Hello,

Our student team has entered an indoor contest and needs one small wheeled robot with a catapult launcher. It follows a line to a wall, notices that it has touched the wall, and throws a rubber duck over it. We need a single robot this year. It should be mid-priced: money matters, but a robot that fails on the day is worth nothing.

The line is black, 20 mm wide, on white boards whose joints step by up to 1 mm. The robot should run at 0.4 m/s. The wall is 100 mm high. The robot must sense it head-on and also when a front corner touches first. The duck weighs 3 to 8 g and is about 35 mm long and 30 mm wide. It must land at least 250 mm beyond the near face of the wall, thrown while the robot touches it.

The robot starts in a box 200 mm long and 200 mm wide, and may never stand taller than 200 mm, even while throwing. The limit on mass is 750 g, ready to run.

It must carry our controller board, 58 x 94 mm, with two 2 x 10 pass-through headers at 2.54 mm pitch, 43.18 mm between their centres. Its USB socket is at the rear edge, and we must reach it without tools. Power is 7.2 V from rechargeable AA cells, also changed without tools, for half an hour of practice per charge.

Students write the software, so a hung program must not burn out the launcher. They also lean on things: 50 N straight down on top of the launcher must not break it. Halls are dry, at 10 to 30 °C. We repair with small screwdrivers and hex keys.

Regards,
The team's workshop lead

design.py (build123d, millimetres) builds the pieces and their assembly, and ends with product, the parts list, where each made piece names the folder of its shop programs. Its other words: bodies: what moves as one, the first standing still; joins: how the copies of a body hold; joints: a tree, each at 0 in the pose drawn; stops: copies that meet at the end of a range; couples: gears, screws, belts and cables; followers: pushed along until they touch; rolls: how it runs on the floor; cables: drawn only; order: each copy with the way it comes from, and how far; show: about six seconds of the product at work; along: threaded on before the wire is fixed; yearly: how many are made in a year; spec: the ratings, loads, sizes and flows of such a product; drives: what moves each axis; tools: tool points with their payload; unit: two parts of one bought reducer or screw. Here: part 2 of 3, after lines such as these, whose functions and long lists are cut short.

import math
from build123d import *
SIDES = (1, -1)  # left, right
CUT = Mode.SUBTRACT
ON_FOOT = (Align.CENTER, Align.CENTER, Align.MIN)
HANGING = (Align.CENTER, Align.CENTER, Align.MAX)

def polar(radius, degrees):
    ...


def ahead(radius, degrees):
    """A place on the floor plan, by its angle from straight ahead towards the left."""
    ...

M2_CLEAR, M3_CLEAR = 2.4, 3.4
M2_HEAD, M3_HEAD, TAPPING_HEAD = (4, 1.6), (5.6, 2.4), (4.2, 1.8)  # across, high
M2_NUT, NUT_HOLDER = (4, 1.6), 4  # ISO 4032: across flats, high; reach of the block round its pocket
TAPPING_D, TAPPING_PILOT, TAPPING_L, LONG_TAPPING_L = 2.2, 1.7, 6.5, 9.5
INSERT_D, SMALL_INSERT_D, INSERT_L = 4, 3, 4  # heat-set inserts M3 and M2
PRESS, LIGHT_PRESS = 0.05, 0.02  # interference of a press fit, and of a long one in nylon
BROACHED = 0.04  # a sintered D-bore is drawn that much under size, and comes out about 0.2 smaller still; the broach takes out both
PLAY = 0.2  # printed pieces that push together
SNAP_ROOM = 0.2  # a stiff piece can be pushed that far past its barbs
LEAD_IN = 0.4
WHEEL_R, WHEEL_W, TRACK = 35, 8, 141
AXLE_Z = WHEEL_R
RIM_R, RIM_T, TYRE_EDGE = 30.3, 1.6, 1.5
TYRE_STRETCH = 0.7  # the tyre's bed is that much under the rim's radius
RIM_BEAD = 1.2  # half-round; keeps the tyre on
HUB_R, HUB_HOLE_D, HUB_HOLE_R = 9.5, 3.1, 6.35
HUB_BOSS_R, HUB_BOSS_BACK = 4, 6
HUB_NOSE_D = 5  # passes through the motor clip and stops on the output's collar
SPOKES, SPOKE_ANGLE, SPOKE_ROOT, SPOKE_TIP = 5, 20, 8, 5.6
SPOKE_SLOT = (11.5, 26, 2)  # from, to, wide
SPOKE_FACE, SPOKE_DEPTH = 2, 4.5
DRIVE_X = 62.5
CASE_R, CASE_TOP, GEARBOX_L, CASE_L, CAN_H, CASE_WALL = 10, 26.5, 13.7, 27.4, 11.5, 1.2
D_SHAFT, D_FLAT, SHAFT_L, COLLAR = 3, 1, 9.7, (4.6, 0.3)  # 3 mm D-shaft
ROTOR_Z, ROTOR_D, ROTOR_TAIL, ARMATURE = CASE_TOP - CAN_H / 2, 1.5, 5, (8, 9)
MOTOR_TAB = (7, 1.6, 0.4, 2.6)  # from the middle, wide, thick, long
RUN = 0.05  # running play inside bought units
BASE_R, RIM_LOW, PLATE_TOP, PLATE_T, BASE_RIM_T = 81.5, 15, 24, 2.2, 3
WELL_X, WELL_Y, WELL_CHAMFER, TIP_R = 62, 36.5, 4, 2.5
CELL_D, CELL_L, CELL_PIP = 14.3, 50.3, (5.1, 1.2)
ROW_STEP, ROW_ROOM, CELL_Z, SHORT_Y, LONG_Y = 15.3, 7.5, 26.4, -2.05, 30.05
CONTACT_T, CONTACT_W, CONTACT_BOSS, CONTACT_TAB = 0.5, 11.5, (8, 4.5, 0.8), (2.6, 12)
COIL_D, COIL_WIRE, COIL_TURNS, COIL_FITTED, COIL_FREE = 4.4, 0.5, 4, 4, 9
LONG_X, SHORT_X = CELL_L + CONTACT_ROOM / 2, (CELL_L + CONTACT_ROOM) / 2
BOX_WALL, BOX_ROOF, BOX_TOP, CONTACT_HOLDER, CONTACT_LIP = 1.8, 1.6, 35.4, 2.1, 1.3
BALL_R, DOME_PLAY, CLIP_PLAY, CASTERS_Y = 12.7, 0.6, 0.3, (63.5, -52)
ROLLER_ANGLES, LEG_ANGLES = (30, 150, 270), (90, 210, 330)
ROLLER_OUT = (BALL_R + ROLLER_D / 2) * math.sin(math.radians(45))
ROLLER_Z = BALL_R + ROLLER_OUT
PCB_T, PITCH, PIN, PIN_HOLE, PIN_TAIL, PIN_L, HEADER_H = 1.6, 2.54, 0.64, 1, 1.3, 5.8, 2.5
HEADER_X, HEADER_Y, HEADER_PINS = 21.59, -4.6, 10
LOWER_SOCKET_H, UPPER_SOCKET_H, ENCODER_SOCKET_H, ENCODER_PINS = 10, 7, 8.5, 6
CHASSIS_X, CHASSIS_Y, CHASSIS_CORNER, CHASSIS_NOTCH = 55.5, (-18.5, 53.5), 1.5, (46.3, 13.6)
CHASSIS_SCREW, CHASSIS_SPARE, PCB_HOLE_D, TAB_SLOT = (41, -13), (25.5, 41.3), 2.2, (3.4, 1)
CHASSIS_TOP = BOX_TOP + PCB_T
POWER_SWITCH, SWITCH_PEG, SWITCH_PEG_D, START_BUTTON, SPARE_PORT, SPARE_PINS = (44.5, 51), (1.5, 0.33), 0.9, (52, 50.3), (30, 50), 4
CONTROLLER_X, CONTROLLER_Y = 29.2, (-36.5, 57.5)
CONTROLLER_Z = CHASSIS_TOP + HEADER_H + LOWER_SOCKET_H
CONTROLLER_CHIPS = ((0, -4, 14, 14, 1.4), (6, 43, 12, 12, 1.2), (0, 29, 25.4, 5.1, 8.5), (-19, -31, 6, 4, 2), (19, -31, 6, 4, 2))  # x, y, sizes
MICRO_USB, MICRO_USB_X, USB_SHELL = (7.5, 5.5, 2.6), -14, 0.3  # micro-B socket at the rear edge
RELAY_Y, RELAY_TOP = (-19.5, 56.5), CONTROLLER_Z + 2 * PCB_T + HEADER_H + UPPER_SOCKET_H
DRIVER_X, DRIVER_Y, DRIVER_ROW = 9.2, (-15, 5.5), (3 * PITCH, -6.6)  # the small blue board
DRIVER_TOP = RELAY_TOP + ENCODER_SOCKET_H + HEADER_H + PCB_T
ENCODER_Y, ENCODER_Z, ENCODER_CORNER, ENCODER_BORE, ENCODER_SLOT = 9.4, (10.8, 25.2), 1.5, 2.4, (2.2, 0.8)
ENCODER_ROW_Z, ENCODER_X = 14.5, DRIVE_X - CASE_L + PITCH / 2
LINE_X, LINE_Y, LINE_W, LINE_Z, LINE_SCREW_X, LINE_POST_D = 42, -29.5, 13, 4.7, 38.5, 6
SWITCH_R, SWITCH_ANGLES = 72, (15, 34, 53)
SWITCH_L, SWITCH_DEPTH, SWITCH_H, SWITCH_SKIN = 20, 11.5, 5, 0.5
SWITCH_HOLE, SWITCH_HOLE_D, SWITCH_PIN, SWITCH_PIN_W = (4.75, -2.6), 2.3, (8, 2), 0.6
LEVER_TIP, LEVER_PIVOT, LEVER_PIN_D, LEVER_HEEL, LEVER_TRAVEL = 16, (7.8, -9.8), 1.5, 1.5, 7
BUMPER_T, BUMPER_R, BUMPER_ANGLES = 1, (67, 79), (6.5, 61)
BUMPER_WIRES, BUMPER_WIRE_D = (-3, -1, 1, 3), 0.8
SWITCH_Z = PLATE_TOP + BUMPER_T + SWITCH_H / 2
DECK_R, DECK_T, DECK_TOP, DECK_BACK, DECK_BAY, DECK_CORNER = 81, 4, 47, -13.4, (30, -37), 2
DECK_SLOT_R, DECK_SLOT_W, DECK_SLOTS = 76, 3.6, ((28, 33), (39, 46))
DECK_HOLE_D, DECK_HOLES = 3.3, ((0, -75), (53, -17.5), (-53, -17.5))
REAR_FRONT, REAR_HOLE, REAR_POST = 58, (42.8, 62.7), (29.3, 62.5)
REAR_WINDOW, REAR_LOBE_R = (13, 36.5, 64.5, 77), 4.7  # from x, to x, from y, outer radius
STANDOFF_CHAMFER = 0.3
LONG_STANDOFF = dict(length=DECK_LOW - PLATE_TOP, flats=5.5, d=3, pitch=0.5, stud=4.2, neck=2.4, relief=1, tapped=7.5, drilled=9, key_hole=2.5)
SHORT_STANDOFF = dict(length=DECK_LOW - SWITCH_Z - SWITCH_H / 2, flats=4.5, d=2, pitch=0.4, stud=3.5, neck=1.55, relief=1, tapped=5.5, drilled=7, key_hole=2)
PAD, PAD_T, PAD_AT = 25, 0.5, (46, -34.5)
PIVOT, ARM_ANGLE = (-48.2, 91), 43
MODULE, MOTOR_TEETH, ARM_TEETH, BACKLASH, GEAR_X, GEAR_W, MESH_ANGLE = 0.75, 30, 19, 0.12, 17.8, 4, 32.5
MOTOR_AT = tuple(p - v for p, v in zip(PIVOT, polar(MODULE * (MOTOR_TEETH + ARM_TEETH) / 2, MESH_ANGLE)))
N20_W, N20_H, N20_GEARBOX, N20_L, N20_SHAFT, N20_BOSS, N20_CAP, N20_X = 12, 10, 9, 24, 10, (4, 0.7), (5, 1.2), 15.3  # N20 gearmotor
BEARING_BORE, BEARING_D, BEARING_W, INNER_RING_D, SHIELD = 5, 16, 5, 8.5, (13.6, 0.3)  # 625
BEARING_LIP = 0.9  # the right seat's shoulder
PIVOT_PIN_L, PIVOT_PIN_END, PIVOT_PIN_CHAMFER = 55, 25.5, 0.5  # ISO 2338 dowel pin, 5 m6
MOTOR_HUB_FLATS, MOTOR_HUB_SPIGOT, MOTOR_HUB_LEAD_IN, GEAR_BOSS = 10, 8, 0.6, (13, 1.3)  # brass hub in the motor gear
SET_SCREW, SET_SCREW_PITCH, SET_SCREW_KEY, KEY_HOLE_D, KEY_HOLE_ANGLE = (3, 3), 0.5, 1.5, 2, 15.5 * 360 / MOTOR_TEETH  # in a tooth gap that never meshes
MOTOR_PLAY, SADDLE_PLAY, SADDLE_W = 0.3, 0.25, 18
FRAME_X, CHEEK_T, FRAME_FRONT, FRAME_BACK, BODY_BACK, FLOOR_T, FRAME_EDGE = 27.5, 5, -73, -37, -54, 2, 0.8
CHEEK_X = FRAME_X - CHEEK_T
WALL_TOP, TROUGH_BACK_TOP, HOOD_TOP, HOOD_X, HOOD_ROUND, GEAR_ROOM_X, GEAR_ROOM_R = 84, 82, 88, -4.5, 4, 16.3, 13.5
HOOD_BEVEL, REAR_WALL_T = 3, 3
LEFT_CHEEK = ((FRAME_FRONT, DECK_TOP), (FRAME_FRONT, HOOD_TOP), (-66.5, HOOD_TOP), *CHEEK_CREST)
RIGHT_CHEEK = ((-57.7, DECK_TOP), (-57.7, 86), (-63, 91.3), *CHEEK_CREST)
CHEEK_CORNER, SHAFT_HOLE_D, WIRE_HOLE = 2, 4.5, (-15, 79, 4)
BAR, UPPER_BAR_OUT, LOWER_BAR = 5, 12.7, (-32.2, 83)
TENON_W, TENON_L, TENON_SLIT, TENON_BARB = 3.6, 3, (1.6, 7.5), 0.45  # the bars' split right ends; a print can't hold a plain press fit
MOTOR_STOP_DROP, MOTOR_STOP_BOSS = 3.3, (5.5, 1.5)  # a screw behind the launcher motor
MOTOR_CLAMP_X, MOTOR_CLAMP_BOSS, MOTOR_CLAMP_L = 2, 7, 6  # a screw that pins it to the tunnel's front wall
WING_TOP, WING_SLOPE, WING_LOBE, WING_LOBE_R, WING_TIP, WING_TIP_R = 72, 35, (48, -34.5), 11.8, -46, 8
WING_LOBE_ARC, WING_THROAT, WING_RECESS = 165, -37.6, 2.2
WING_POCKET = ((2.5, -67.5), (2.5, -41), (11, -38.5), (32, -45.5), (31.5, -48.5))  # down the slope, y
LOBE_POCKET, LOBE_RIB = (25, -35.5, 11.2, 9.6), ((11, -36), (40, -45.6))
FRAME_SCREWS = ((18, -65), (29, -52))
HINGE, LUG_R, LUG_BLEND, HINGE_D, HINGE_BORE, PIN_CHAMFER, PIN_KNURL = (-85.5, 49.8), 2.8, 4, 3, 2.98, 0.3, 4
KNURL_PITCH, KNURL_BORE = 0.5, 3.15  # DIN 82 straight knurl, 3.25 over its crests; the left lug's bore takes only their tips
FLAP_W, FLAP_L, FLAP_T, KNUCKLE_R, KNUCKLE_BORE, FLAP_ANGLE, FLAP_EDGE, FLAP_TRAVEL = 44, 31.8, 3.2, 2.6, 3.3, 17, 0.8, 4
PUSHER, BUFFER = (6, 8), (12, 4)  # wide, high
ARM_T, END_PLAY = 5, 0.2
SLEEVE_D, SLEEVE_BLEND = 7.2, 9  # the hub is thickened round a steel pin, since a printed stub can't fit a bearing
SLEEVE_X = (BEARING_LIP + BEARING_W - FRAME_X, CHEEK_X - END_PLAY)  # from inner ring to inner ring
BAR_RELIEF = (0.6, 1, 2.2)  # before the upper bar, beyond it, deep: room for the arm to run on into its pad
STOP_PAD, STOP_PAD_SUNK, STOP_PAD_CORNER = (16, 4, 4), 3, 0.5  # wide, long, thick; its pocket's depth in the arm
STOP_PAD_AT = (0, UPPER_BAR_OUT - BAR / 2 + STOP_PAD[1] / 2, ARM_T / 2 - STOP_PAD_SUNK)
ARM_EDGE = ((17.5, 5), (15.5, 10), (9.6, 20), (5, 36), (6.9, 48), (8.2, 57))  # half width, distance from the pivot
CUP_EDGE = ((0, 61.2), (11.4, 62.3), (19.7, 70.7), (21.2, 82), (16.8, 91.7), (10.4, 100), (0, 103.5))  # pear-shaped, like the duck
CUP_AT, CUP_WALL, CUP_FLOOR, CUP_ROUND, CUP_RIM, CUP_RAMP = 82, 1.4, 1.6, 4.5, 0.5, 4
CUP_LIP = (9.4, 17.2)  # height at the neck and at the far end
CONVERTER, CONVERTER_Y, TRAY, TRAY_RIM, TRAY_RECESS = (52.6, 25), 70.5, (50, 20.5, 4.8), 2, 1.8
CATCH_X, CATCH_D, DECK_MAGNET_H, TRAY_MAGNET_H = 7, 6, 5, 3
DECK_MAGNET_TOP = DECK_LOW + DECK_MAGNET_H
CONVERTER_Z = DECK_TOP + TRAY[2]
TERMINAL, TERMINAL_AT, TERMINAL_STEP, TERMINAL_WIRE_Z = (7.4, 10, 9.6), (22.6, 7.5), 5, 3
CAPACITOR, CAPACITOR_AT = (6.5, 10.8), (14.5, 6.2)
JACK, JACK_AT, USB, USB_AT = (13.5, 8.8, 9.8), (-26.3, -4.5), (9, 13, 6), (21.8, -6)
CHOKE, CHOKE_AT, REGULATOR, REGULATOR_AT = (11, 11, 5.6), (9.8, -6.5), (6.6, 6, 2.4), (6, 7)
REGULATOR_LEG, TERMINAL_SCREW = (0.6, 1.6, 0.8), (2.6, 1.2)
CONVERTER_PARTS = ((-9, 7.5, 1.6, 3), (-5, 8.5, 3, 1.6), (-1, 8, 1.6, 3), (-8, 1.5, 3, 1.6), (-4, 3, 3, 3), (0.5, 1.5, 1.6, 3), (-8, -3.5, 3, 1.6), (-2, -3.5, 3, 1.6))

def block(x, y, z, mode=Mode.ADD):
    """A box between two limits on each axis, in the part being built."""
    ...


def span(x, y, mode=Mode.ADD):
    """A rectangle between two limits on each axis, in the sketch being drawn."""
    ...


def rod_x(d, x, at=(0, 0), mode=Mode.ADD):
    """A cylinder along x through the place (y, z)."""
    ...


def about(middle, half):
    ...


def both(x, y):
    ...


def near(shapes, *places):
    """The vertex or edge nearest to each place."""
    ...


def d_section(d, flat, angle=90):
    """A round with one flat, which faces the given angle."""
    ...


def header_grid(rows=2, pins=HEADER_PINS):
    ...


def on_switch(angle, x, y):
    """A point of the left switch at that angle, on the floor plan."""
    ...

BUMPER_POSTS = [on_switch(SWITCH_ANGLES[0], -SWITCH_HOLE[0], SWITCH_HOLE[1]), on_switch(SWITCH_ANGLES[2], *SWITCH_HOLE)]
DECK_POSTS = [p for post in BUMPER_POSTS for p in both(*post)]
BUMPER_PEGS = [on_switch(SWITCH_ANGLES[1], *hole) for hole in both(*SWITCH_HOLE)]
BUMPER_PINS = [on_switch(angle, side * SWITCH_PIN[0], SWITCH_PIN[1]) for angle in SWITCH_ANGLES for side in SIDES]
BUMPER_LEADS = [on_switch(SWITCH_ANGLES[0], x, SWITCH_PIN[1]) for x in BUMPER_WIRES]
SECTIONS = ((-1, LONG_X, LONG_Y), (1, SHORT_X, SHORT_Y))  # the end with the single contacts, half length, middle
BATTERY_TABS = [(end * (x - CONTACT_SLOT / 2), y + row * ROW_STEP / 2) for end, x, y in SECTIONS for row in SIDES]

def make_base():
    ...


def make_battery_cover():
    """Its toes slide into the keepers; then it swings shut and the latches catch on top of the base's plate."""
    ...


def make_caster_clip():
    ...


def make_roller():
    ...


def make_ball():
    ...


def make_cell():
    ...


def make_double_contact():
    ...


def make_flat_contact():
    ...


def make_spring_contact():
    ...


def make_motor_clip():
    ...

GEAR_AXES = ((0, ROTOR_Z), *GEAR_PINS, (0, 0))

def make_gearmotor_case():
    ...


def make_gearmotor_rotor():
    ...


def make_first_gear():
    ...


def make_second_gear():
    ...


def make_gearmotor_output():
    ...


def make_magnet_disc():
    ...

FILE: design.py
def make_wheel():
    nose, tight = DRIVE_X + COLLAR[1] - TRACK / 2, LIGHT_PRESS + BROACHED
    with BuildPart() as wheel:
        with BuildSketch(Plane.YZ.offset(SPOKE_FACE)):
            Circle(HUB_R)
            with PolarLocations(0, SPOKES, SPOKE_ANGLE):
                Polygon((0, -SPOKE_ROOT / 2), (RIM_R - 1, -SPOKE_TIP / 2), (RIM_R - 1, SPOKE_TIP / 2), (0, SPOKE_ROOT / 2), align=None)
            with PolarLocations(sum(SPOKE_SLOT[:2]) / 2, SPOKES, SPOKE_ANGLE):
                SlotOverall(SPOKE_SLOT[1] - SPOKE_SLOT[0], SPOKE_SLOT[2], mode=CUT)
            with PolarLocations(HUB_HOLE_R, 2):
                Circle(HUB_HOLE_D / 2, mode=CUT)
        extrude(amount=-SPOKE_DEPTH)
        with BuildSketch():
            span(about(0, WHEEL_W / 2), (RIM_R - RIM_T, RIM_R))
            with Locations((0, RIM_R)):
                Circle(RIM_BEAD)
            span((-HUB_BOSS_BACK, 0), (0, HUB_BOSS_R))
            span((nose, 0), (0, HUB_NOSE_D / 2))
        revolve(axis=Axis.X)
        # D-bore, pressed on the 3 mm D-shaft by hand; a round pilot in the nose leads into it
        extrude(Plane.YZ * d_section(D_SHAFT - tight, D_FLAT - tight / 2), HUB_BOSS_BACK, both=True, mode=CUT)
        with BuildSketch():
            Polygon((nose, 0), (LEAD_IN + 1 - HUB_BOSS_BACK, 0), (-HUB_BOSS_BACK, (D_SHAFT + PLAY) / 2), (nose, D_SHAFT / 2 + PLAY), align=None)
        revolve(axis=Axis.X, mode=CUT)
    return wheel.part


def make_tyre():
    """Its bed is drawn relaxed, its tread and groove as stretched on the wheel"""
    with BuildPart() as tyre:
        with BuildSketch() as section:
            span(about(0, WHEEL_W / 2), (RIM_R - TYRE_STRETCH, WHEEL_R))
            fillet(section.vertices().group_by(Axis.Y)[-1], TYRE_EDGE)
            chamfer(section.vertices().group_by(Axis.Y)[0], TYRE_STRETCH)
            with Locations((0, RIM_R - PRESS)):
                Circle(RIM_BEAD, mode=CUT)
        revolve(axis=Axis.X)
    return tyre.part


# ---- Boards
def make_chassis_board():
    with BuildPart() as board:
        with BuildSketch() as outline:
            span(about(0, CHASSIS_X), CHASSIS_Y)
            for side in SIDES:
                span((side * CHASSIS_NOTCH[0], side * BASE_R), about(0, CHASSIS_NOTCH[1]), CUT)
            fillet(outline.vertices(), CHASSIS_CORNER)
            with Locations(both(*CHASSIS_SCREW) + both(*CHASSIS_SPARE)):
                Circle(PCB_HOLE_D / 2, mode=CUT)
            with Locations(both(HEADER_X, HEADER_Y)), Locations(header_grid()):
                Circle(PIN_HOLE / 2, mode=CUT)
            with Locations(both(ENCODER_X, 0)), Locations(header_grid(1, ENCODER_PINS)):
                Circle(PIN_HOLE / 2, mode=CUT)
            with Locations(Location(SPARE_PORT, 90)), Locations(header_grid(2, SPARE_PINS)):
                Circle(PIN_HOLE / 2, mode=CUT)
            with Locations(POWER_SWITCH), Locations(both(*SWITCH_PEG)):
                Circle(SWITCH_PEG_D / 2, mode=CUT)
            with Locations(BATTERY_TABS):
                SlotOverall(*TAB_SLOT, rotation=90, mode=CUT)
        extrude(amount=PCB_T)
    return board.part


def make_encoder_board():
    """About the axle: y points up, and the Hall sensors' side faces the magnet disc."""
    with BuildPart() as board:
        with BuildSketch() as outline:
            span(about(0, ENCODER_Y), ENCODER_Z)
            fillet(outline.vertices(), ENCODER_CORNER)
            with Locations((0, ROTOR_Z)):
                Circle(ENCODER_BORE / 2, mode=CUT)
            with Locations(both(MOTOR_TAB[0], ROTOR_Z)):
                SlotOverall(*ENCODER_SLOT, rotation=90, mode=CUT)
            with Locations([(x, ENCODER_ROW_Z) for _, x in header_grid(1, ENCODER_PINS)]):
                Circle(PIN_HOLE / 2, mode=CUT)
        extrude(amount=PCB_T)
    return board.part


def bumper_board(side):
    with BuildPart() as board:
        with BuildSketch():
            with BuildLine():
                for radius in BUMPER_R:
                    CenterArc((0, 0), radius, BUMPER_ANGLES[0] - 90, BUMPER_ANGLES[1] - BUMPER_ANGLES[0])
                for angle in BUMPER_ANGLES:
                    Line(*(ahead(radius, angle) for radius in BUMPER_R))
            make_face()
            for places, d in ((BUMPER_POSTS + BUMPER_PEGS, PCB_HOLE_D), (BUMPER_PINS, PIN_HOLE), (BUMPER_LEADS, BUMPER_WIRE_D)):
                with Locations(places):
                    Circle(d / 2, mode=CUT)
        extrude(amount=BUMPER_T, dir=(0, 0, 1))
        if side < 0:
            mirror(about=Plane.YZ, mode=Mode.REPLACE)
    return board.part


def make_left_bumper_board():
    return bumper_board(1)


def make_right_bumper_board():
    return bumper_board(-1)


def make_line_board():
    with BuildPart() as board:
        with BuildSketch():
            RectangleRounded(2 * LINE_X, LINE_W, CHASSIS_CORNER)
            with Locations(both(LINE_SCREW_X, 0)):
                Circle(M2_CLEAR / 2, mode=CUT)
        extrude(amount=PCB_T)
    return board.part


def upper_board(x, y):
    """Fitted upside down, so that its parts hang under it; two rows of holes join the driver board to the relay board."""
    with BuildPart() as board:
        with BuildSketch():
            span(about(0, x), y)
            with Locations(both(*DRIVER_ROW)), Locations(header_grid(1, ENCODER_PINS)):
                Circle(PIN_HOLE / 2, mode=CUT)
        extrude(amount=PCB_T)
    return board.part


def make_relay_board():
    return upper_board(CONTROLLER_X, RELAY_Y)


def make_driver_board():
    return upper_board(DRIVER_X, DRIVER_Y)


def pin_strip(rows, pins, height, reach, bore):
    """A header or socket on z = 0. reach: the heights between which its pins run; bore: those between which it takes pins."""
    with BuildPart() as strip:
        block(about(0, rows * PITCH / 2), about(0, pins * PITCH / 2), height)
        for heights, side, mode in ((reach, PIN, Mode.ADD), (bore, PIN - PRESS, CUT)):
            if heights:
                with BuildSketch(Plane.XY.offset(heights[0])):
                    with Locations(header_grid(rows, pins)):
                        Rectangle(side, side)
                extrude(amount=heights[1] - heights[0], mode=mode)
    return strip.part


def make_chassis_header():
    return pin_strip(2, HEADER_PINS, (0, HEADER_H), (-PCB_T - PIN_TAIL, HEADER_H + PIN_L), None)


def make_encoder_socket():
    return pin_strip(1, ENCODER_PINS, (0, ENCODER_SOCKET_H), (-PCB_T - PIN_TAIL, 0), (ENCODER_SOCKET_H - PIN_L - PLAY, ENCODER_SOCKET_H))


def make_driver_header():
    return pin_strip(1, ENCODER_PINS, (0, HEADER_H), (-PCB_T - PIN_TAIL, HEADER_H + PIN_L), None)


def make_relay_socket():
    return pin_strip(2, HEADER_PINS, (0, UPPER_SOCKET_H), None, (UPPER_SOCKET_H - PIN_L - PLAY, UPPER_SOCKET_H))


def make_controller_header():
    """The controller's pass-through connector: a socket below its board, pins above."""
    with BuildPart() as header:
        add(pin_strip(2, HEADER_PINS, (-LOWER_SOCKET_H, 0), None, (-LOWER_SOCKET_H, PIN_L + PLAY - LOWER_SOCKET_H)))
        add(pin_strip(2, HEADER_PINS, (PCB_T, PCB_T + HEADER_H), (0, PCB_T + HEADER_H + PIN_L), None))
    return header.part


def make_encoder_header():
    """Right-angle pins; z = 0 is the face that stands on the socket."""
    bend = AXLE_Z + ENCODER_ROW_Z - CHASSIS_TOP - ENCODER_SOCKET_H
    with BuildPart() as header:
        add(pin_strip(1, ENCODER_PINS, (0, HEADER_H), (-PIN_L, bend + PIN / 2), None))
        for _, y in header_grid(1, ENCODER_PINS):
            block((-PITCH / 2 - PCB_T - 0.8, 0), about(y, PIN / 2), about(bend, PIN / 2))
    return header.part


def make_controller_board():
    (wide, deep, high), rear = MICRO_USB, CONTROLLER_Y[1]
    with BuildPart() as board:
        with BuildSketch() as outline:
            span(about(0, CONTROLLER_X), CONTROLLER_Y)
            fillet(outline.vertices(), CHASSIS_CORNER)
            with Locations(both(HEADER_X, HEADER_Y)), Locations(header_grid()):
                Circle(PIN_HOLE / 2, mode=CUT)
        extrude(amount=PCB_T)
        for x, y, *sizes in CONTROLLER_CHIPS:
            with Locations((x, y, PCB_T)):
                Box(*sizes, align=ON_FOOT)
        block(about(MICRO_USB_X, wide / 2), (rear - deep, rear), (PCB_T, PCB_T + high))
        block(about(MICRO_USB_X, wide / 2 - USB_SHELL), (rear - deep + 1, rear), about(PCB_T + high / 2, high / 2 - USB_SHELL), CUT)
    return board.part


# ---- Step-down module; its parts stand on z = 0
def make_converter_board():
    with BuildPart() as board:
        Box(*CONVERTER, PCB_T, align=ON_FOOT)
        for x, y, *sizes in CONVERTER_PARTS:
            with Locations((x, y, PCB_T)):
                Box(*sizes, 1, align=ON_FOOT)
    return board.part


def make_converter_terminal():
    depth, width, height = TERMINAL
    with BuildPart() as terminal:
        with BuildSketch(Plane.XZ):
            Polygon((-depth / 2, 0), (depth / 2, 0), (depth / 2, height - 3), (depth / 2 - 1.3, height), (1.8 - depth / 2, height), (-depth / 2, height - 4.5), align=None)
        extrude(amount=width / 2, both=True)
        for side in SIDES:
            with Locations((0.3, side * TERMINAL_STEP / 2, height)):
                Cylinder(1.5, 2, align=HANGING, mode=CUT)
            with Locations((0.3, side * TERMINAL_STEP / 2, height - 2)):  # slotted screw head
                Cylinder(TERMINAL_SCREW[0] / 2, TERMINAL_SCREW[1], align=ON_FOOT)
                Box(TERMINAL_SCREW[0], 0.5, TERMINAL_SCREW[1], align=ON_FOOT, mode=CUT)
            block((-1, depth / 2), about(side * TERMINAL_STEP / 2, 1.5), about(TERMINAL_WIRE_Z, 2), CUT)
    return terminal.part


def make_converter_capacitor():
    with BuildPart() as can:
        Cylinder(CAPACITOR[0] / 2, CAPACITOR[1], align=ON_FOOT)
        fillet(can.edges().sort_by(Axis.Z)[-1], 0.5)
        Box(CAPACITOR[0] + PLAY, CAPACITOR[0] + PLAY, 0.8, align=ON_FOOT)
    return can.part


def make_converter_jack():
    length, width, height = JACK
    axis = (0, height - 1 - width / 2)
    with BuildPart() as jack:
        block((0, 3.3), about(0, width / 2), (0, height))
        block((0, length), about(0, width / 2 - 0.3), (0, axis[1]))
        rod_x(width - 0.6, (0, length), axis)
        rod_x(5.8, (0, length - 3), axis, CUT)
        rod_x(2, (1, length + 0.4), axis)
    return jack.part


def make_converter_usb():
    length, width, height = USB
    with BuildPart() as usb:
        Box(*USB, align=ON_FOOT)
        block((1 - length / 2, length / 2), about(0, width / 2 - 0.4), (0.4, height - 0.4), CUT)
        block((-length / 2, length / 2 - 0.5), about(0, width / 2 - 1), (height / 2, height - 1.2))
        for side in SIDES:
            block((-2, 2.5), about(side * width / 4, 0.5), (height - 0.4, height), CUT)
    return usb.part


def make_converter_choke():
    with BuildPart() as choke:
        Box(*CHOKE, align=ON_FOOT)
        fillet(choke.edges().filter_by(Axis.Z), 0.8)
    return choke.part


def make_converter_regulator():
    with BuildPart() as regulator:
        Box(*REGULATOR, align=ON_FOOT)
        with Locations((0, -(REGULATOR[1] + REGULATOR_LEG[1]) / 2)), GridLocations(PITCH / 2, 0, 5, 1):
            Box(*REGULATOR_LEG, align=ON_FOOT)
    return regulator.part


def make_converter_tray():
    with BuildPart() as tray:
        Box(*TRAY, align=ON_FOOT)
        fillet(tray.edges().filter_by(Axis.Z), 1)
        with BuildSketch(Plane.XY.offset(TRAY[2])):  # room for the solder joints
            RectangleRounded(TRAY[0] - 2 * TRAY_RIM, TRAY[1] - 2 * TRAY_RIM, 1)
            with Locations(both(CATCH_X, 0)):
                Circle(CATCH_D / 2 + TRAY_RIM, mode=CUT)
        extrude(amount=-TRAY_RECESS, mode=CUT)
        # each pocket holds a magnet, and its mouth fits over the deck's
        with Locations(both(CATCH_X, 0)):
            Cylinder(CATCH_D / 2 + PLAY, DECK_MAGNET_TOP + TRAY_MAGNET_H - DECK_TOP, align=ON_FOOT, mode=CUT)
            Cone(CATCH_D / 2 + PLAY + LEAD_IN, CATCH_D / 2 + PLAY, LEAD_IN, align=ON_FOOT, mode=CUT)
    return tray.part


# ---- Bumper switches
def switch_body(side):
    half, pocket = SWITCH_H / 2, SWITCH_H / 2 - SWITCH_SKIN
    seat = LEVER_PIVOT[1] + polar(LEVER_HEEL, LEVER_TRAVEL)[0] + polar(LEVER_PIVOT[0] + SWITCH_L / 2, LEVER_TRAVEL)[1]
    with BuildPart() as body:
        block(about(0, SWITCH_L / 2), (-SWITCH_DEPTH, 0), (-half, half))
        block((-SWITCH_L / 2, SWITCH_L / 2 - SWITCH_SKIN), (-SWITCH_DEPTH, seat), (-pocket, pocket), CUT)
        with Locations(LEVER_PIVOT):
            Cylinder(LEVER_PIN_D / 2, SWITCH_H)
        with Locations(both(*SWITCH_HOLE)):
            Cylinder(SWITCH_HOLE_D / 2, SWITCH_H, mode=CUT)
        for x, y in both(*SWITCH_PIN):  # pins bent down into the board
            block(about(x, SWITCH_PIN_W / 2), (0, y), (-half, SWITCH_PIN_W - half))
            block(about(x, SWITCH_PIN_W / 2), about(y, SWITCH_PIN_W / 2), (-half - BUMPER_T, SWITCH_PIN_W - half))
        if side < 0:
            mirror(about=Plane.YZ, mode=Mode.REPLACE)
    return body.part


def make_left_switch():
    return switch_body(1)


def make_right_switch():
    return switch_body(-1)


def make_switch_lever():
    x, y = LEVER_PIVOT
    with BuildPart() as lever:
        with BuildSketch():
            Polygon((-SWITCH_L / 2, -LEVER_TIP), (x + LEVER_HEEL, -SWITCH_DEPTH - 0.3), (x + LEVER_HEEL, y), (x, y + LEVER_HEEL), (-SWITCH_L / 2, y + LEVER_HEEL), align=None)
            with Locations(LEVER_PIVOT):
                Circle((LEVER_PIN_D + RUN) / 2, mode=CUT)
        extrude(amount=SWITCH_H / 2 - SWITCH_SKIN - RUN, both=True)
    return lever.part


# ---- Decks
def make_front_deck():
    with BuildPart() as deck:
        with BuildSketch() as outline:
            Circle(DECK_R)
            span(about(0, BASE_R), (DECK_BACK, BASE_R), CUT)
            span(about(0, DECK_BAY[0]), (DECK_BAY[1], 0), CUT)  # room for the controller
            for side in SIDES:
                span((side * WELL_X, side * BASE_R), (-WELL_Y, 0), CUT)
            fillet([v for v in outline.vertices() if abs(v.X) > 1], DECK_CORNER)
            for side in SIDES:
                for first, last in DECK_SLOTS:
                    SlotArc(Edge.make_three_point_arc(*(ahead(DECK_SLOT_R, side * a) for a in (first, (first + last) / 2, last))), DECK_SLOT_W, mode=CUT)
            for places, d in ((DECK_HOLES, DECK_HOLE_D), ([p for screw in FRAME_SCREWS for p in both(*screw)], M3_CLEAR), (DECK_POSTS, SMALL_INSERT_D)):
                with Locations(*places):
                    Circle(d / 2, mode=CUT)
        extrude(amount=DECK_T)
    return deck.part


def rear_window():
    with BuildSketch() as window:
        Circle(REAR_WINDOW[3])
        span(REAR_WINDOW[:2], (REAR_WINDOW[2], BASE_R), Mode.INTERSECT)
        with Locations(REAR_POST):
            Circle(REAR_LOBE_R, mode=CUT)
        fillet(window.vertices(), 0.9)
        mirror(about=Plane.YZ)
    return window.sketch


def make_rear_deck():
    with BuildPart() as deck:
        with BuildSketch() as outline:
            Circle(DECK_R)
            span(about(0, BASE_R), (-BASE_R, REAR_FRONT), CUT)
            fillet(outline.vertices(), DECK_CORNER)
            add(rear_window(), mode=CUT)
            for places, d in ((both(*REAR_HOLE), DECK_HOLE_D), (both(CATCH_X, CONVERTER_Y), CATCH_D + PLAY / 2), (both(*REAR_POST), INSERT_D)):
                with Locations(places):
                    Circle(d / 2, mode=CUT)
        extrude(amount=DECK_T)
    return deck.part


def standoff(length, flats, d, pitch, stud, neck, relief, tapped, drilled, key_hole):
    """A hexagon pillar, tapped below, with a threaded stud above and a cross hole that takes a hex key as a lever."""
    core = d - pitch
    with BuildPart() as pillar:
        with BuildSketch():
            RegularPolygon(flats / 2, 6, major_radius=False)
        extrude(amount=length)
        with BuildSketch(Plane.XZ):
            Polygon((0, length), (neck / 2, length), (neck / 2, length + relief), (d / 2, length + relief), (d / 2, length + stud - STANDOFF_CHAMFER),
                    (d / 2 - STANDOFF_CHAMFER, length + stud), (0, length + stud), align=None)
        revolve(axis=Axis.Z)
        with BuildSketch(Plane.XZ):
            Polygon((0, 0), (d / 2, 0), (d / 2, tapped), (core / 2, tapped), (core / 2, drilled), (0, drilled + 0.3 * core), align=None)
        revolve(axis=Axis.Z, mode=CUT)
        with Locations((0, 0, (drilled + length) / 2)):
            Cylinder(key_hole / 2, 2 * flats, rotation=(90, 0, 0), mode=CUT)
    return pillar.part


def make_long_standoff():
    return standoff(**LONG_STANDOFF)


def make_short_standoff():
    return standoff(**SHORT_STANDOFF)


def make_wing_pad():
    with BuildPart() as pad:
        Box(PAD, PAD, PAD_T, align=ON_FOOT)
    return pad.part


# ---- Launcher
def wing():
    """The left wing: a sloping foot with two recesses and a rib between them."""
    outer, y = WING_LOBE[0] + WING_LOBE_R, WING_LOBE[1]
    slope = Plane((FRAME_X, 0, WING_TOP), (polar(1, WING_SLOPE)[0], 0, -polar(1, WING_SLOPE)[1]), (polar(1, WING_SLOPE)[1], 0, polar(1, WING_SLOPE)[0]))
    with BuildPart() as foot:
        with BuildSketch(Plane.XY.offset(DECK_TOP)) as plan:
            with BuildLine():
                Polyline((FRAME_X, WING_THROAT), (FRAME_X, FRAME_FRONT), (outer, WING_TIP), (outer, y))
                lobe = CenterArc(WING_LOBE, WING_LOBE_R, 0, WING_LOBE_ARC)
                TangentArc(lobe @ 1, (FRAME_X, WING_THROAT), tangent=lobe % 1)
            make_face()
            fillet(near(plan.vertices(), (outer, WING_TIP)), WING_TIP_R)
        extrude(amount=WING_TOP - DECK_TOP + 1, dir=(0, 0, 1))
        split(bisect_by=slope, keep=Keep.BOTTOM)
        fillet([edge for edge in foot.faces().sort_by(Axis.Z)[-1].edges() if edge.center().X > FRAME_X + 1], FRAME_EDGE)
        with BuildSketch(slope) as pockets:
            with Locations(LOBE_POCKET[:2]):
                Ellipse(*LOBE_POCKET[2:])
            Polygon(LOBE_RIB[0], (LOBE_RIB[0][0], FRAME_FRONT), (LOBE_RIB[1][0], FRAME_FRONT), LOBE_RIB[1], align=None, mode=CUT)
            Polygon(*WING_POCKET, align=None)
            fillet(pockets.vertices(), 0.8)
        extrude(amount=-WING_RECESS, mode=CUT)
    return foot.part


def cheek(outline, x):
    with BuildPart() as plate:
        with BuildSketch(Plane.YZ.offset(x)) as profile:
            Polygon(*outline, align=None)
            if outline is LEFT_CHEEK:
                fillet(near(profile.vertices(), outline[1]), HOOD_ROUND)
            fillet(near(profile.vertices(), *outline[2:-1]), CHEEK_CORNER)
        extrude(amount=CHEEK_T, dir=(1, 0, 0))
        outside = plate.faces().sort_by(Axis.X)[-1 if x > 0 else 0]
        fillet([edge for edge in outside.edges() if edge.center().Z > DECK_TOP], FRAME_EDGE)
    return plate.part


def lug():
    """The left hinge lug, blended into the front wall."""
    y, z = HINGE
    with BuildPart() as arm:
        with BuildSketch(Plane.YZ.offset(CHEEK_X - LUG_BLEND)):
            span((y, FRAME_FRONT), about(z, LUG_R))
            with Locations(HINGE):
                Circle(LUG_R)
            span((FRAME_FRONT - LUG_BLEND / 2, FRAME_FRONT), (z, z + LUG_R + LUG_BLEND / 2))
            with Locations((FRAME_FRONT - LUG_BLEND / 2, z + LUG_R + LUG_BLEND / 2)):
                Circle(LUG_BLEND / 2, mode=CUT)
            span((FRAME_FRONT, FRAME_FRONT + LUG_BLEND), about(z, LUG_R))
        extrude(amount=CHEEK_T + 2 * LUG_BLEND)
        with BuildSketch(Plane.XY.offset(DECK_TOP)) as beside:
            span((0, CHEEK_X), (y - LUG_R, FRAME_FRONT))
            Polygon((FRAME_X, y - LUG_R), (BASE_R, y - LUG_R), (WING_LOBE[0] + WING_LOBE_R, WING_TIP + PLAY), (FRAME_X, FRAME_FRONT + PLAY), align=None)
            fillet(near(beside.vertices(), (CHEEK_X, FRAME_FRONT)), LUG_BLEND - PLAY)
            fillet(near(beside.vertices(), (FRAME_X, FRAME_FRONT)), 2 * LUG_BLEND)
        extrude(amount=4 * LUG_R, mode=CUT)
    return arm.part


UPPER_BAR = tuple(p + u + n for p, u, n in zip(PIVOT, polar(UPPER_BAR_OUT, ARM_ANGLE), polar((ARM_T + BAR) / 2, ARM_ANGLE + 90)))
MOTOR_STOP = (N20_X - N20_L - TAPPING_D / 2, BODY_BACK + MOTOR_STOP_BOSS[1], MOTOR_AT[1] - MOTOR_STOP_DROP)
MOTOR_CLAMP = (MOTOR_CLAMP_X, MOTOR_STOP[1], MOTOR_AT[1])

def make_frame():
    motor_y, motor_z = MOTOR_AT
    with BuildPart() as frame:
        # front wall, body and rear wall, with a hood over the motor
        block(about(0, FRAME_X), (FRAME_FRONT, FRAME_BACK), (DECK_TOP, WING_TOP))
        block(about(0, CHEEK_X), (BODY_BACK, FRAME_BACK - REAR_WALL_T), (DECK_TOP + FLOOR_T, WING_TOP), CUT)
        block((-FRAME_X, CHEEK_X), (FRAME_FRONT, BODY_BACK), (DECK_TOP, TROUGH_BACK_TOP))
        block((-FRAME_X, HOOD_X), (FRAME_FRONT, motor_y), (DECK_TOP, WALL_TOP))
        with BuildSketch(Plane.YZ.offset(HOOD_X)):
            Polygon((FRAME_FRONT, DECK_TOP), (BODY_BACK, DECK_TOP), (BODY_BACK, HOOD_TOP - HOOD_BEVEL), (BODY_BACK - HOOD_BEVEL, HOOD_TOP),
                    (FRAME_FRONT + HOOD_BEVEL, HOOD_TOP), (FRAME_FRONT, HOOD_TOP - HOOD_BEVEL), align=None)
        extrude(amount=CHEEK_X - HOOD_X)
        add([cheek(LEFT_CHEEK, CHEEK_X), cheek(RIGHT_CHEEK, -FRAME_X)])
        for half in (wing(), lug()):
            add([half, half.mirror(Plane.YZ)])

        # the N20 gearmotor slides in from the right, along the tunnel's floor and front wall; its gear waits in a saddle
        tunnel_y, tunnel_z = (motor_y - N20_W / 2, motor_y + N20_W / 2 + MOTOR_PLAY), (motor_z - N20_H / 2, motor_z + N20_H / 2 + MOTOR_PLAY)
        block((-FRAME_X, N20_X), tunnel_y, tunnel_z, CUT)
        for x, flare in ((-FRAME_X, LEAD_IN), (1 - FRAME_X, 0)):
            with BuildSketch(Plane.YZ.offset(x)):
                span((tunnel_y[0] - flare, tunnel_y[1] + flare), (tunnel_z[0] - flare, tunnel_z[1]))
        loft(mode=CUT)
        rod_x(SHAFT_HOLE_D, (N20_X, FRAME_X), MOTOR_AT, CUT)
        with BuildSketch(Plane.YZ.offset(GEAR_ROOM_X)):
            with Locations(MOTOR_AT):
                Circle(GEAR_ROOM_R)
            span(about(motor_y, GEAR_ROOM_R), (motor_z, HOOD_TOP))
        extrude(amount=CHEEK_X - GEAR_ROOM_X, mode=CUT)
        with BuildSketch(Plane.YZ.offset(GEAR_ROOM_X)):
            span(about(motor_y, SADDLE_W / 2), (motor_z - GEAR_ROOM_R - 1, motor_z))
            with Locations(MOTOR_AT):
                Circle(GEAR_BOSS[0] / 2 + SADDLE_PLAY, mode=CUT)
        extrude(amount=GEAR_X - MOTOR_PLAY - GEAR_ROOM_X)
        with Locations((WIRE_HOLE[0], BODY_BACK, WIRE_HOLE[1])):
            Cylinder(WIRE_HOLE[2] / 2, N20_W, rotation=(90, 0, 0), mode=CUT)
        with Locations(Location(MOTOR_STOP, (-90, 0, 0))):
            Cylinder(MOTOR_STOP_BOSS[0] / 2, MOTOR_STOP_BOSS[1], align=HANGING)
            Cylinder(TAPPING_PILOT / 2, LONG_TAPPING_L, align=HANGING, mode=CUT)
        with Locations(Location(MOTOR_CLAMP, (-90, 0, 0))):
            Cylinder(MOTOR_CLAMP_BOSS / 2, MOTOR_STOP_BOSS[1], align=HANGING)
            Cylinder(SMALL_INSERT_D / 2, INSERT_L, align=HANGING, mode=CUT)
            Cylinder(M2_CLEAR / 2, MOTOR_CLAMP_L, align=HANGING, mode=CUT)

        # seats for two 625 bearings, both pressed in from the left: the right one stops on a shoulder, the left one on the arm's hub
        rod_x(BEARING_D - PRESS, (BEARING_LIP - FRAME_X, FRAME_X), PIVOT, CUT)
        rod_x(SHIELD[0], (-FRAME_X, 0), PIVOT, CUT)
        with Locations([Location((x, *PIVOT), (0, -90, 0)) for x in (-CHEEK_X, FRAME_X)]):
            Cone(BEARING_D / 2 + LEAD_IN, BEARING_D / 2 - LEAD_IN, 2 * LEAD_IN, align=ON_FOOT, mode=CUT)

        # seats for both stop bars and the hinge pin
        for x, length, width in ((CHEEK_X, CHEEK_T, BAR), (-FRAME_X, CHEEK_T, TENON_W), (-FRAME_X, CHEEK_T - TENON_L, BAR)):
            with BuildSketch(Plane.YZ.offset(x)):
                with Locations(Location(UPPER_BAR, ARM_ANGLE), Location(LOWER_BAR)):
                    Rectangle(width + PLAY, BAR + PLAY)
            extrude(amount=length, mode=CUT)
        rod_x(HINGE_BORE, (-FRAME_X, 0), HINGE, CUT)
        rod_x(KNURL_BORE, (0, FRAME_X), HINGE, CUT)

        # underside: inserts, and room for the pads
        with Locations([(*p, DECK_TOP) for screw in FRAME_SCREWS for p in both(*screw)]):
            Cylinder(INSERT_D / 2, INSERT_L + 1.5, align=ON_FOOT, mode=CUT)
        with Locations([(*p, DECK_TOP) for p in both(*PAD_AT)]):
            Box(PAD + 3, PAD + 2 * PLAY, PAD_T, align=ON_FOOT, mode=CUT)
    return frame.part


def cup_blank(inset):
    """The cup's outside, or with an inset its hollow."""
    edge = [*CUP_EDGE, *((-x, y) for x, y in CUP_EDGE[-2:0:-1])]
    shrunk = [(x * (1 - inset / math.hypot(x, y - CUP_AT)), CUP_AT + (y - CUP_AT) * (1 - inset / math.hypot(x, y - CUP_AT))) for x, y in edge]
    with BuildPart() as cup:
        with BuildSketch(Plane.XY.offset(-ARM_T / 2 + (CUP_FLOOR if inset else 0))):
            with BuildLine():
                Spline(shrunk, periodic=True)
            make_face()
        extrude(amount=CUP_LIP[1] + ARM_T, dir=(0, 0, 1))
        fillet(cup.faces().sort_by(Axis.Z)[0].edges(), CUP_ROUND - inset)
    return cup.part


def cup():
    start, end = CUP_EDGE[0][1] - 1, CUP_EDGE[-1][1] + 1
    with BuildPart() as bowl:
        add(cup_blank(0))
        add(cup_blank(CUP_WALL), mode=CUT)
        with BuildSketch(Plane.YZ):  # the lip rises towards the far end
            Polygon((start, CUP_LIP[0]), (end, CUP_LIP[1]), (end, 2 * CUP_LIP[1]), (start, 2 * CUP_LIP[1]), align=None)
        extrude(amount=CUP_AT, both=True, mode=CUT)
        fillet(bowl.faces().filter_by(GeomType.PLANE).sort_by(Axis.Z)[-1].edges(), CUP_RIM)
    return bowl.part


def make_arm():
    """x is the pivot, y runs out to the cup, which opens towards z. Its gear is part of it."""
    half, neck, top, wall = ARM_EDGE[0][0], ARM_EDGE[-1], ARM_T / 2, CUP_EDGE[1][1]
    bar, bore = about(UPPER_BAR_OUT, BAR / 2), BEARING_BORE - LIGHT_PRESS
    with BuildPart() as arm:
        # from the side: the hub, the blade, and its blend into the cup's wall
        with BuildSketch(Plane.YZ):
            Polygon((0, -SLEEVE_D / 2), (SLEEVE_BLEND, -top), (wall + CUP_ROUND, -top), (wall + CUP_ROUND, top + CUP_RAMP), (wall - CUP_RAMP, top + CUP_RAMP),
                    (wall - CUP_RAMP, top), (SLEEVE_BLEND, top), (0, SLEEVE_D / 2), align=None)
            with Locations((wall - CUP_RAMP, top + CUP_RAMP)):
                Circle(CUP_RAMP, mode=CUT)
        extrude(amount=half, both=True)
        # from above: the waisted neck
        with BuildSketch():
            with BuildLine():
                Polyline((0, 0), (half, 0), ARM_EDGE[0])
                Spline(*ARM_EDGE, tangents=((0, 1), (0, 1)))
                flare = TangentArc(neck, (neck[0] + CUP_RAMP, wall + 1), tangent=(0, 1))
                Polyline(flare @ 1, (neck[0], wall + CUP_ROUND), (0, wall + CUP_ROUND), (0, 0))
            make_face()
            mirror(about=Plane.YZ)
        extrude(amount=CUP_LIP[0], both=True, mode=Mode.INTERSECT)
        add(cup_blank(CUP_WALL / 2), mode=CUT)
        add(cup())
        # relief under the upper bar, with the pocket of the stop pad
        block(about(0, half), (bar[0] - BAR_RELIEF[0], bar[1] + BAR_RELIEF[1]), (top - BAR_RELIEF[2], top), CUT)
        with Locations(STOP_PAD_AT):
            Box(STOP_PAD[0] + 2 * PLAY, STOP_PAD[1] + 2 * PLAY, STOP_PAD_SUNK, align=ON_FOOT, mode=CUT)
        # sleeve and gear, bored for the pivot pin
        rod_x(SLEEVE_D, SLEEVE_X)
        extrude(Plane.YZ.offset(half) * Rot(0, 0, MESH_ANGLE - ARM_ANGLE) * gear_outline(ARM_TEETH), GEAR_X + GEAR_W - half, dir=(1, 0, 0))
        rod_x(bore, SLEEVE_X, mode=CUT)
        with Locations(Location((SLEEVE_X[1], 0, 0), (0, -90, 0))):
            Cone(bore / 2 + LEAD_IN, bore / 2, LEAD_IN, align=ON_FOOT, mode=CUT)
    return arm.part


def make_stop_pad():
    """Self-adhesive microcellular polyurethane, 55 to 95 kPa at 25 %; it takes the arm's blow. Drawn free: the stalled motor squeezes it on the upper bar"""
    with BuildPart() as pad:
        with BuildSketch():
            RectangleRounded(*STOP_PAD[:2], STOP_PAD_CORNER)
        extrude(amount=STOP_PAD[2])
    return pad.part


def gear_outline(teeth):
    """Involute teeth, 20 degrees; one of them points along x."""
    pitch = MODULE * teeth / 2
    base, root, tip = pitch * math.cos(math.radians(20)), pitch - 1.25 * MODULE, pitch + MODULE

    def involute(radius):
        angle = math.acos(min(base / radius, 1))
        return math.degrees(math.tan(angle) - angle)

    def half_tooth(radius):
        return 90 / teeth - math.degrees(BACKLASH / 2 / pitch) + involute(pitch) - involute(radius)

    radii = [root + (tip - root) * k / 5 for k in range(6)]
    with BuildSketch() as outline:
        with BuildLine():
            for k in range(teeth):
                middle, step = k * 360 / teeth, 360 / teeth
                for side in SIDES:
                    Spline([polar(r, middle + side * half_tooth(r)) for r in radii])
                CenterArc((0, 0), tip, middle - half_tooth(tip), 2 * half_tooth(tip))
                CenterArc((0, 0), root, middle + half_tooth(root), step - 2 * half_tooth(root))
        make_face()
    return outline.sketch


def make_motor_gear():
    """A hexagon pocket takes the brass hub; the boss rests in the frame's saddle until the motor's shaft lifts it."""
    with BuildPart() as gear:
        extrude(gear_outline(MOTOR_TEETH), GEAR_W, dir=(0, 0, 1))
        Cylinder(GEAR_BOSS[0] / 2, GEAR_BOSS[1], align=HANGING)
        Cylinder((MOTOR_HUB_SPIGOT + PLAY) / 2, GEAR_BOSS[1], align=HANGING, mode=CUT)
        with BuildSketch():
            RegularPolygon((MOTOR_HUB_FLATS + PLAY) / 2, 6, major_radius=False, rotation=KEY_HOLE_ANGLE - 90)
        extrude(amount=GEAR_W, mode=CUT)
        with Locations(Pos(0, 0, GEAR_W / 2) * Rot(0, 0, KEY_HOLE_ANGLE)):
            Cylinder(KEY_HOLE_D / 2, GEAR_ROOM_R, rotation=(0, 90, 0), align=ON_FOOT, mode=CUT)
    return gear.part


MOTOR_HUB_L = CHEEK_X - END_PLAY - GEAR_X


def make_motor_hub():
    """Slides on the 3 mm D-shaft; its set screw lies along y and bears on the flat."""
    with BuildPart() as hub:
        with BuildSketch():
            RegularPolygon(MOTOR_HUB_FLATS / 2, 6, major_radius=False)
        extrude(amount=MOTOR_HUB_L)
        Cylinder(MOTOR_HUB_SPIGOT / 2, GEAR_BOSS[1], align=HANGING)
        chamfer(hub.faces().sort_by(Axis.Z)[0].edges(), STANDOFF_CHAMFER)
        with Locations((0, 0, -GEAR_BOSS[1])):
            Cylinder(D_SHAFT / 2, GEAR_BOSS[1] + MOTOR_HUB_L, align=ON_FOOT, mode=CUT)
            Cone(D_SHAFT / 2 + MOTOR_HUB_LEAD_IN, D_SHAFT / 2, MOTOR_HUB_LEAD_IN, align=ON_FOOT, mode=CUT)
        with Locations((0, 0, GEAR_W / 2)):
            Cylinder(SET_SCREW[0] / 2, MOTOR_HUB_FLATS, rotation=(-90, 0, 0), align=ON_FOOT, mode=CUT)
    return hub.part


def make_stop_bar():
    """Goes in from the left and snaps into the right cheek; pinching its prongs frees it."""
    half, tenon, catch = BAR / 2, TENON_W / 2, -CHEEK_X - TENON_L - SNAP_ROOM
    with BuildPart() as bar:
        with BuildSketch():
            Polygon((FRAME_X, 0), (FRAME_X, half), (-CHEEK_X, half), (-CHEEK_X, tenon), (catch, tenon), (catch, tenon + TENON_BARB), (catch - LEAD_IN, tenon + TENON_BARB),
                    (-FRAME_X, tenon - PLAY), (-FRAME_X, 0), align=None)
            mirror(about=Plane.XZ)
            with Locations((-FRAME_X, 0)):
                SlotOverall(2 * TENON_SLIT[1], TENON_SLIT[0], mode=CUT)
        extrude(amount=half, both=True)
        chamfer(bar.faces().sort_by(Axis.X)[-1].edges(), LEAD_IN)
    return bar.part


def make_flap():
    """Hangs along -z from its pin."""
    tip_x, tip_y = on_switch(SWITCH_ANGLES[0], -SWITCH_L / 2, -LEVER_TIP)
    tip = Vector(0, tip_y - HINGE[0], SWITCH_Z + SWITCH_H / 2 - SWITCH_SKIN - RUN - HINGE[1]).rotate(Axis.X, FLAP_ANGLE)
    low, high = (Vector(0, -BASE_R - HINGE[0], z - HINGE[1]).rotate(Axis.X, FLAP_ANGLE - FLAP_TRAVEL) for z in (PLATE_TOP - BUFFER[1], PLATE_TOP))
    with BuildPart() as flap:
        with BuildSketch(Plane.YZ) as section:
            span((-KNUCKLE_R, FLAP_T - KNUCKLE_R), (-FLAP_L, 0))
            chamfer(section.vertices().group_by(Axis.Y)[0], FLAP_EDGE)
            Circle(KNUCKLE_R)
            Circle(KNUCKLE_BORE / 2, mode=CUT)
        extrude(amount=FLAP_W / 2, both=True)
        for side in SIDES:  # pads that lie on the two middle switches
            block(about(side * tip_x, PUSHER[0] / 2), (0, tip.Y), about(tip.Z, PUSHER[1] / 2))
        with BuildSketch(Plane.YZ):  # meets the base's rim before the switches bottom
            Polygon((0, FLAP_EDGE - FLAP_L), (low.Y, low.Z), (high.Y, high.Z), (0, high.Z), align=None)
        extrude(amount=BUFFER[0] / 2, both=True)
    return flap.part


def make_hinge_pin():
    """Its left end is knurled and bites into the lug"""
    with BuildPart() as pin:
        Cylinder(HINGE_D / 2, 2 * FRAME_X, align=ON_FOOT)
        chamfer(pin.edges().filter_by(GeomType.CIRCLE), PIN_CHAMFER)
    return pin.part


def make_launcher_motor():
    """N20 metal gearmotor; its face is x = 0."""
    with BuildPart() as motor:
        with BuildSketch(Plane.YZ):
            Circle(N20_W / 2)
            Rectangle(N20_W, N20_H, mode=Mode.INTERSECT)
        extrude(amount=-N20_L)
        block((-N20_GEARBOX, 0), about(0, N20_W / 2), about(0, N20_H / 2))
        rod_x(N20_BOSS[0], (0, N20_BOSS[1]))
        rod_x(N20_CAP[0], (-N20_L - N20_CAP[1], -N20_L))
        for side in SIDES:
            block((-N20_L - 2, -N20_L), about(side * (N20_W / 2 - 1.5), 0.15), about(0, 0.75))
        rod_x(D_SHAFT + RUN, (1 - N20_GEARBOX, N20_BOSS[1]), mode=CUT)
        rod_x(N20_H - 2, (-4, -2), mode=CUT)
    return motor.part


def make_launcher_shaft():
    with BuildPart() as shaft:
        rod_x(D_SHAFT, (1 + RUN - N20_GEARBOX, 2))
        rod_x(N20_H - 2 - PLAY, (RUN - 4, -2 - RUN))
        extrude(Plane.YZ.offset(2) * d_section(D_SHAFT, D_FLAT), N20_SHAFT - 2)
    return shaft.part


# ---- Standard parts
def make_outer_ring():
    with BuildPart() as ring:
        Cylinder(BEARING_D / 2, BEARING_W, align=ON_FOOT)
        with Locations((0, 0, 0), (0, 0, BEARING_W - SHIELD[1])):
            Cylinder(SHIELD[0] / 2, SHIELD[1], align=ON_FOOT, mode=CUT)
        Cylinder(INNER_RING_D / 2 + RUN, BEARING_W, align=ON_FOOT, mode=CUT)
    return ring.part


def make_inner_ring():
    with BuildPart() as ring:
        Cylinder(INNER_RING_D / 2, BEARING_W, align=ON_FOOT)
        Cylinder(BEARING_BORE / 2, BEARING_W, align=ON_FOOT, mode=CUT)
    return ring.part


def make_screw(d, length, head):
    """Pan head with a cross recess."""
    with BuildPart() as screw:
        Cylinder(head[0] / 2, head[1], align=ON_FOOT)
        fillet(screw.edges().sort_by(Axis.Z)[-1], head[1] / 2)
        Cylinder(d / 2, length, align=HANGING)
        with Locations((0, 0, head[1])):
            for angle in (0, 90):
                Box(d, d / 4, head[1] / 2, rotation=(0, 0, angle), align=HANGING, mode=CUT)
    return screw.part


def make_set_screw():
    d, length = SET_SCREW
    with BuildPart() as screw:
        Cylinder(d / 2, length, align=HANGING)
        chamfer(screw.edges().sort_by(Axis.Z)[0], LEAD_IN)
        with BuildSketch():
            RegularPolygon(SET_SCREW_KEY / 2, 6, major_radius=False)
        extrude(amount=-0.4 * length, mode=CUT)
    return screw.part


def chamfered_rod(d, length, edge):
    with BuildPart() as rod:
        Cylinder(d / 2, length, align=ON_FOOT)
        chamfer(rod.edges().filter_by(GeomType.CIRCLE), edge)
    return rod.part


def make_pivot_pin():
    return chamfered_rod(BEARING_BORE, PIVOT_PIN_L, PIVOT_PIN_CHAMFER)


def make_catch_magnet(height):
    return chamfered_rod(CATCH_D, height, 0.15)


def make_nut():
    with BuildPart() as nut:
        with BuildSketch():
            RegularPolygon(M2_NUT[0] / 2, 6, major_radius=False)
            Circle(1, mode=CUT)
        extrude(amount=M2_NUT[1])
    return nut.part


def make_insert(d, outside):
    with BuildPart() as insert:
        Cylinder(outside / 2, INSERT_L, align=HANGING)
        Cylinder(d / 2, INSERT_L, align=HANGING, mode=CUT)
    return insert.part


# ---- Places
DRIVES = [Location((side * DRIVE_X, 0, AXLE_Z), (0, 0, 90 - 90 * side)) for side in SIDES]
WHEELS = [drive * Pos(TRACK / 2 - DRIVE_X, 0, 0) for drive in DRIVES]
ROLLERS = [Pos(0, y, 0) * Rot(0, 0, angle) * Location((ROLLER_OUT, 0, ROLLER_Z), (90, 0, 0)) for y in CASTERS_Y for angle in ROLLER_ANGLES]
SWITCHES = {side: [Location((*ahead(SWITCH_R, side * angle), SWITCH_Z), side * angle) for angle in SWITCH_ANGLES] for side in SIDES}
LEVERS = {side: [place * Rot(0, 90 - 90 * side, 0) for place in SWITCHES[side]] for side in SIDES}
ARM = Location((0, *PIVOT), (ARM_ANGLE, 0, 0))
CONVERTER_TOP = Pos(0, CONVERTER_Y, CONVERTER_Z + PCB_T)
BEARINGS = [Plane.YZ.offset(x).location * Pos(*PIVOT, 0) for x in (SLEEVE_X[1], SLEEVE_X[0] - BEARING_W)]
MOTOR_GEAR = Plane.YZ.offset(GEAR_X).location * Location(MOTOR_AT, MESH_ANGLE)
MOTOR_HUB = MOTOR_GEAR * Rot(0, 0, KEY_HOLE_ANGLE - 90)
HUB_SCREW = MOTOR_HUB * Location((0, D_FLAT + SET_SCREW[1], GEAR_W / 2), (-90, 0, 0))


def facing(x, y, way):
    """A contact or cell at x in the row at y, looking along x one way or the other."""
    return Plane((x, y, CELL_Z), (0, way, 0), (way, 0, 0)).location


def from_below(x, y, z):
    return Location((x, y, z), (180, 0, 0))


CELLS = [facing(way * (CONTACT_T + COIL_FITTED + k * CELL_L - x), y + way * end * ROW_STEP / 2, way)
         for (end, x, y), count in zip(((-1, LONG_X, LONG_Y), (-1, SHORT_X, SHORT_Y)), (2, 1)) for way in SIDES for k in range(count)]

if __name__ == "__main__":
    double_contact, flat_contact, spring_contact, cell = make_double_contact(), make_flat_contact(), make_spring_contact(), make_cell()
    caster_clip, roller, ball, motor_clip = make_caster_clip(), make_roller(), make_ball(), make_motor_clip()
    case, rotor, first_gear, second_gear, output = make_gearmotor_case(), make_gearmotor_rotor(), make_first_gear(), make_second_gear(), make_gearmotor_output()
    magnet, wheel, tyre = make_magnet_disc(), make_wheel(), make_tyre()
    encoder_board, encoder_header, encoder_socket = make_encoder_board(), make_encoder_header(), make_encoder_socket()
    chassis_header, controller_header, relay_socket = make_chassis_header(), make_controller_header(), make_relay_socket()
    driver_header, deck_magnet, tray_magnet = make_driver_header(), make_catch_magnet(DECK_MAGNET_H), make_catch_magnet(TRAY_MAGNET_H)
    left_switch, right_switch, lever = make_left_switch(), make_right_switch(), make_switch_lever()
    terminal, capacitor = make_converter_terminal(), make_converter_capacitor()
    long_standoff, short_standoff, pad, stop_bar = make_long_standoff(), make_short_standoff(), make_wing_pad(), make_stop_bar()
    outer_ring, inner_ring, nut, insert, small_insert = make_outer_ring(), make_inner_ring(), make_nut(), make_insert(3, INSERT_D), make_insert(2, SMALL_INSERT_D)
    board_screw, bumper_screw, deck_screw, line_screw = make_screw(2, 6, M2_HEAD), make_screw(2, 12, M2_HEAD), make_screw(3, 8, M3_HEAD), make_screw(TAPPING_D, TAPPING_L, TAPPING_HEAD)
    posts = both(*REAR_POST)
    inserts = [p for screw in FRAME_SCREWS for p in both(*screw)]

    assembly = Compound(children=[
        Location() * make_base(),  # Base-1
        Location() * make_battery_cover(),  # Battery cover-1
        *[facing(-end * x, y, end) * double_contact for end, x, y in SECTIONS],  # Double contact
        *[facing(end * x, y - end * ROW_STEP / 2, -end) * flat_contact for end, x, y in SECTIONS],  # Flat contact
        *[facing(end * x, y + end * ROW_STEP / 2, -end) * spring_contact for end, x, y in SECTIONS],  # Spring contact
        *[place * cell for place in CELLS],  # Cell
        *[place * roller for place in ROLLERS],  # Roller
        *[Location((0, y, BALL_R)) * ball for y in CASTERS_Y],  # Ball
        *[Location((0, y, 0)) * caster_clip for y in CASTERS_Y],  # Caster clip
        *[drive * motor_clip for drive in DRIVES],  # Motor clip
        *[drive * case for drive in DRIVES],  # Gearmotor case
        *[drive * Pos(0, *GEAR_AXES[0]) * rotor for drive in DRIVES],  # Gearmotor rotor
        *[drive * Pos(0, *GEAR_AXES[1]) * first_gear for drive in DRIVES],  # First gear
        *[drive * Pos(0, *GEAR_AXES[2]) * second_gear for drive in DRIVES],  # Second gear
        *[drive * output for drive in DRIVES],  # Gearmotor output
        *[drive * Pos(-CASE_L - ROTOR_TAIL, 0, ROTOR_Z) * magnet for drive in DRIVES],  # Magnet disc
        *[drive * Plane((-CASE_L, 0, 0), (0, -1, 0), (-1, 0, 0)).location * encoder_board for drive in DRIVES],  # Encoder board
        *[drive * Pos(ENCODER_X - DRIVE_X, 0, CHASSIS_TOP + ENCODER_SOCKET_H - AXLE_Z) * encoder_header for drive in DRIVES],  # Encoder header
        *[place * wheel for place in WHEELS],  # Wheel
        *[place * tyre for place in WHEELS],  # Tyre
        Location((0, 0, BOX_TOP)) * make_chassis_board(),  # Chassis board-1
        *[Location((*p, CHASSIS_TOP)) * encoder_socket for p in both(ENCODER_X, 0)],  # Encoder socket
        *[Location((*p, CHASSIS_TOP)) * chassis_header for p in both(HEADER_X, HEADER_Y)],  # Chassis header
        Location((0, 0, CONTROLLER_Z)) * make_controller_board(),  # Controller board-1
        *[Location((*p, CONTROLLER_Z)) * controller_header for p in both(HEADER_X, HEADER_Y)],  # Controller header
        Location((0, 0, RELAY_TOP), (0, 180, 0)) * make_relay_board(),  # Relay board-1
        *[from_below(*p, RELAY_TOP - PCB_T) * relay_socket for p in both(HEADER_X, HEADER_Y)],  # Relay socket
        *[Location((*p, RELAY_TOP)) * encoder_socket for p in both(*DRIVER_ROW)],  # Driver socket
        Location((0, 0, DRIVER_TOP), (0, 180, 0)) * make_driver_board(),  # Driver board-1
        *[from_below(*p, DRIVER_TOP - PCB_T) * driver_header for p in both(*DRIVER_ROW)],  # Driver header
        Location((0, LINE_Y, LINE_Z)) * make_line_board(),  # Line board-1
        Location((0, 0, PLATE_TOP)) * make_left_bumper_board(),  # Left bumper board-1
        Location((0, 0, PLATE_TOP)) * make_right_bumper_board(),  # Right bumper board-1
        *[place * left_switch for place in SWITCHES[1]],  # Left switch
        *[place * right_switch for place in SWITCHES[-1]],  # Right switch
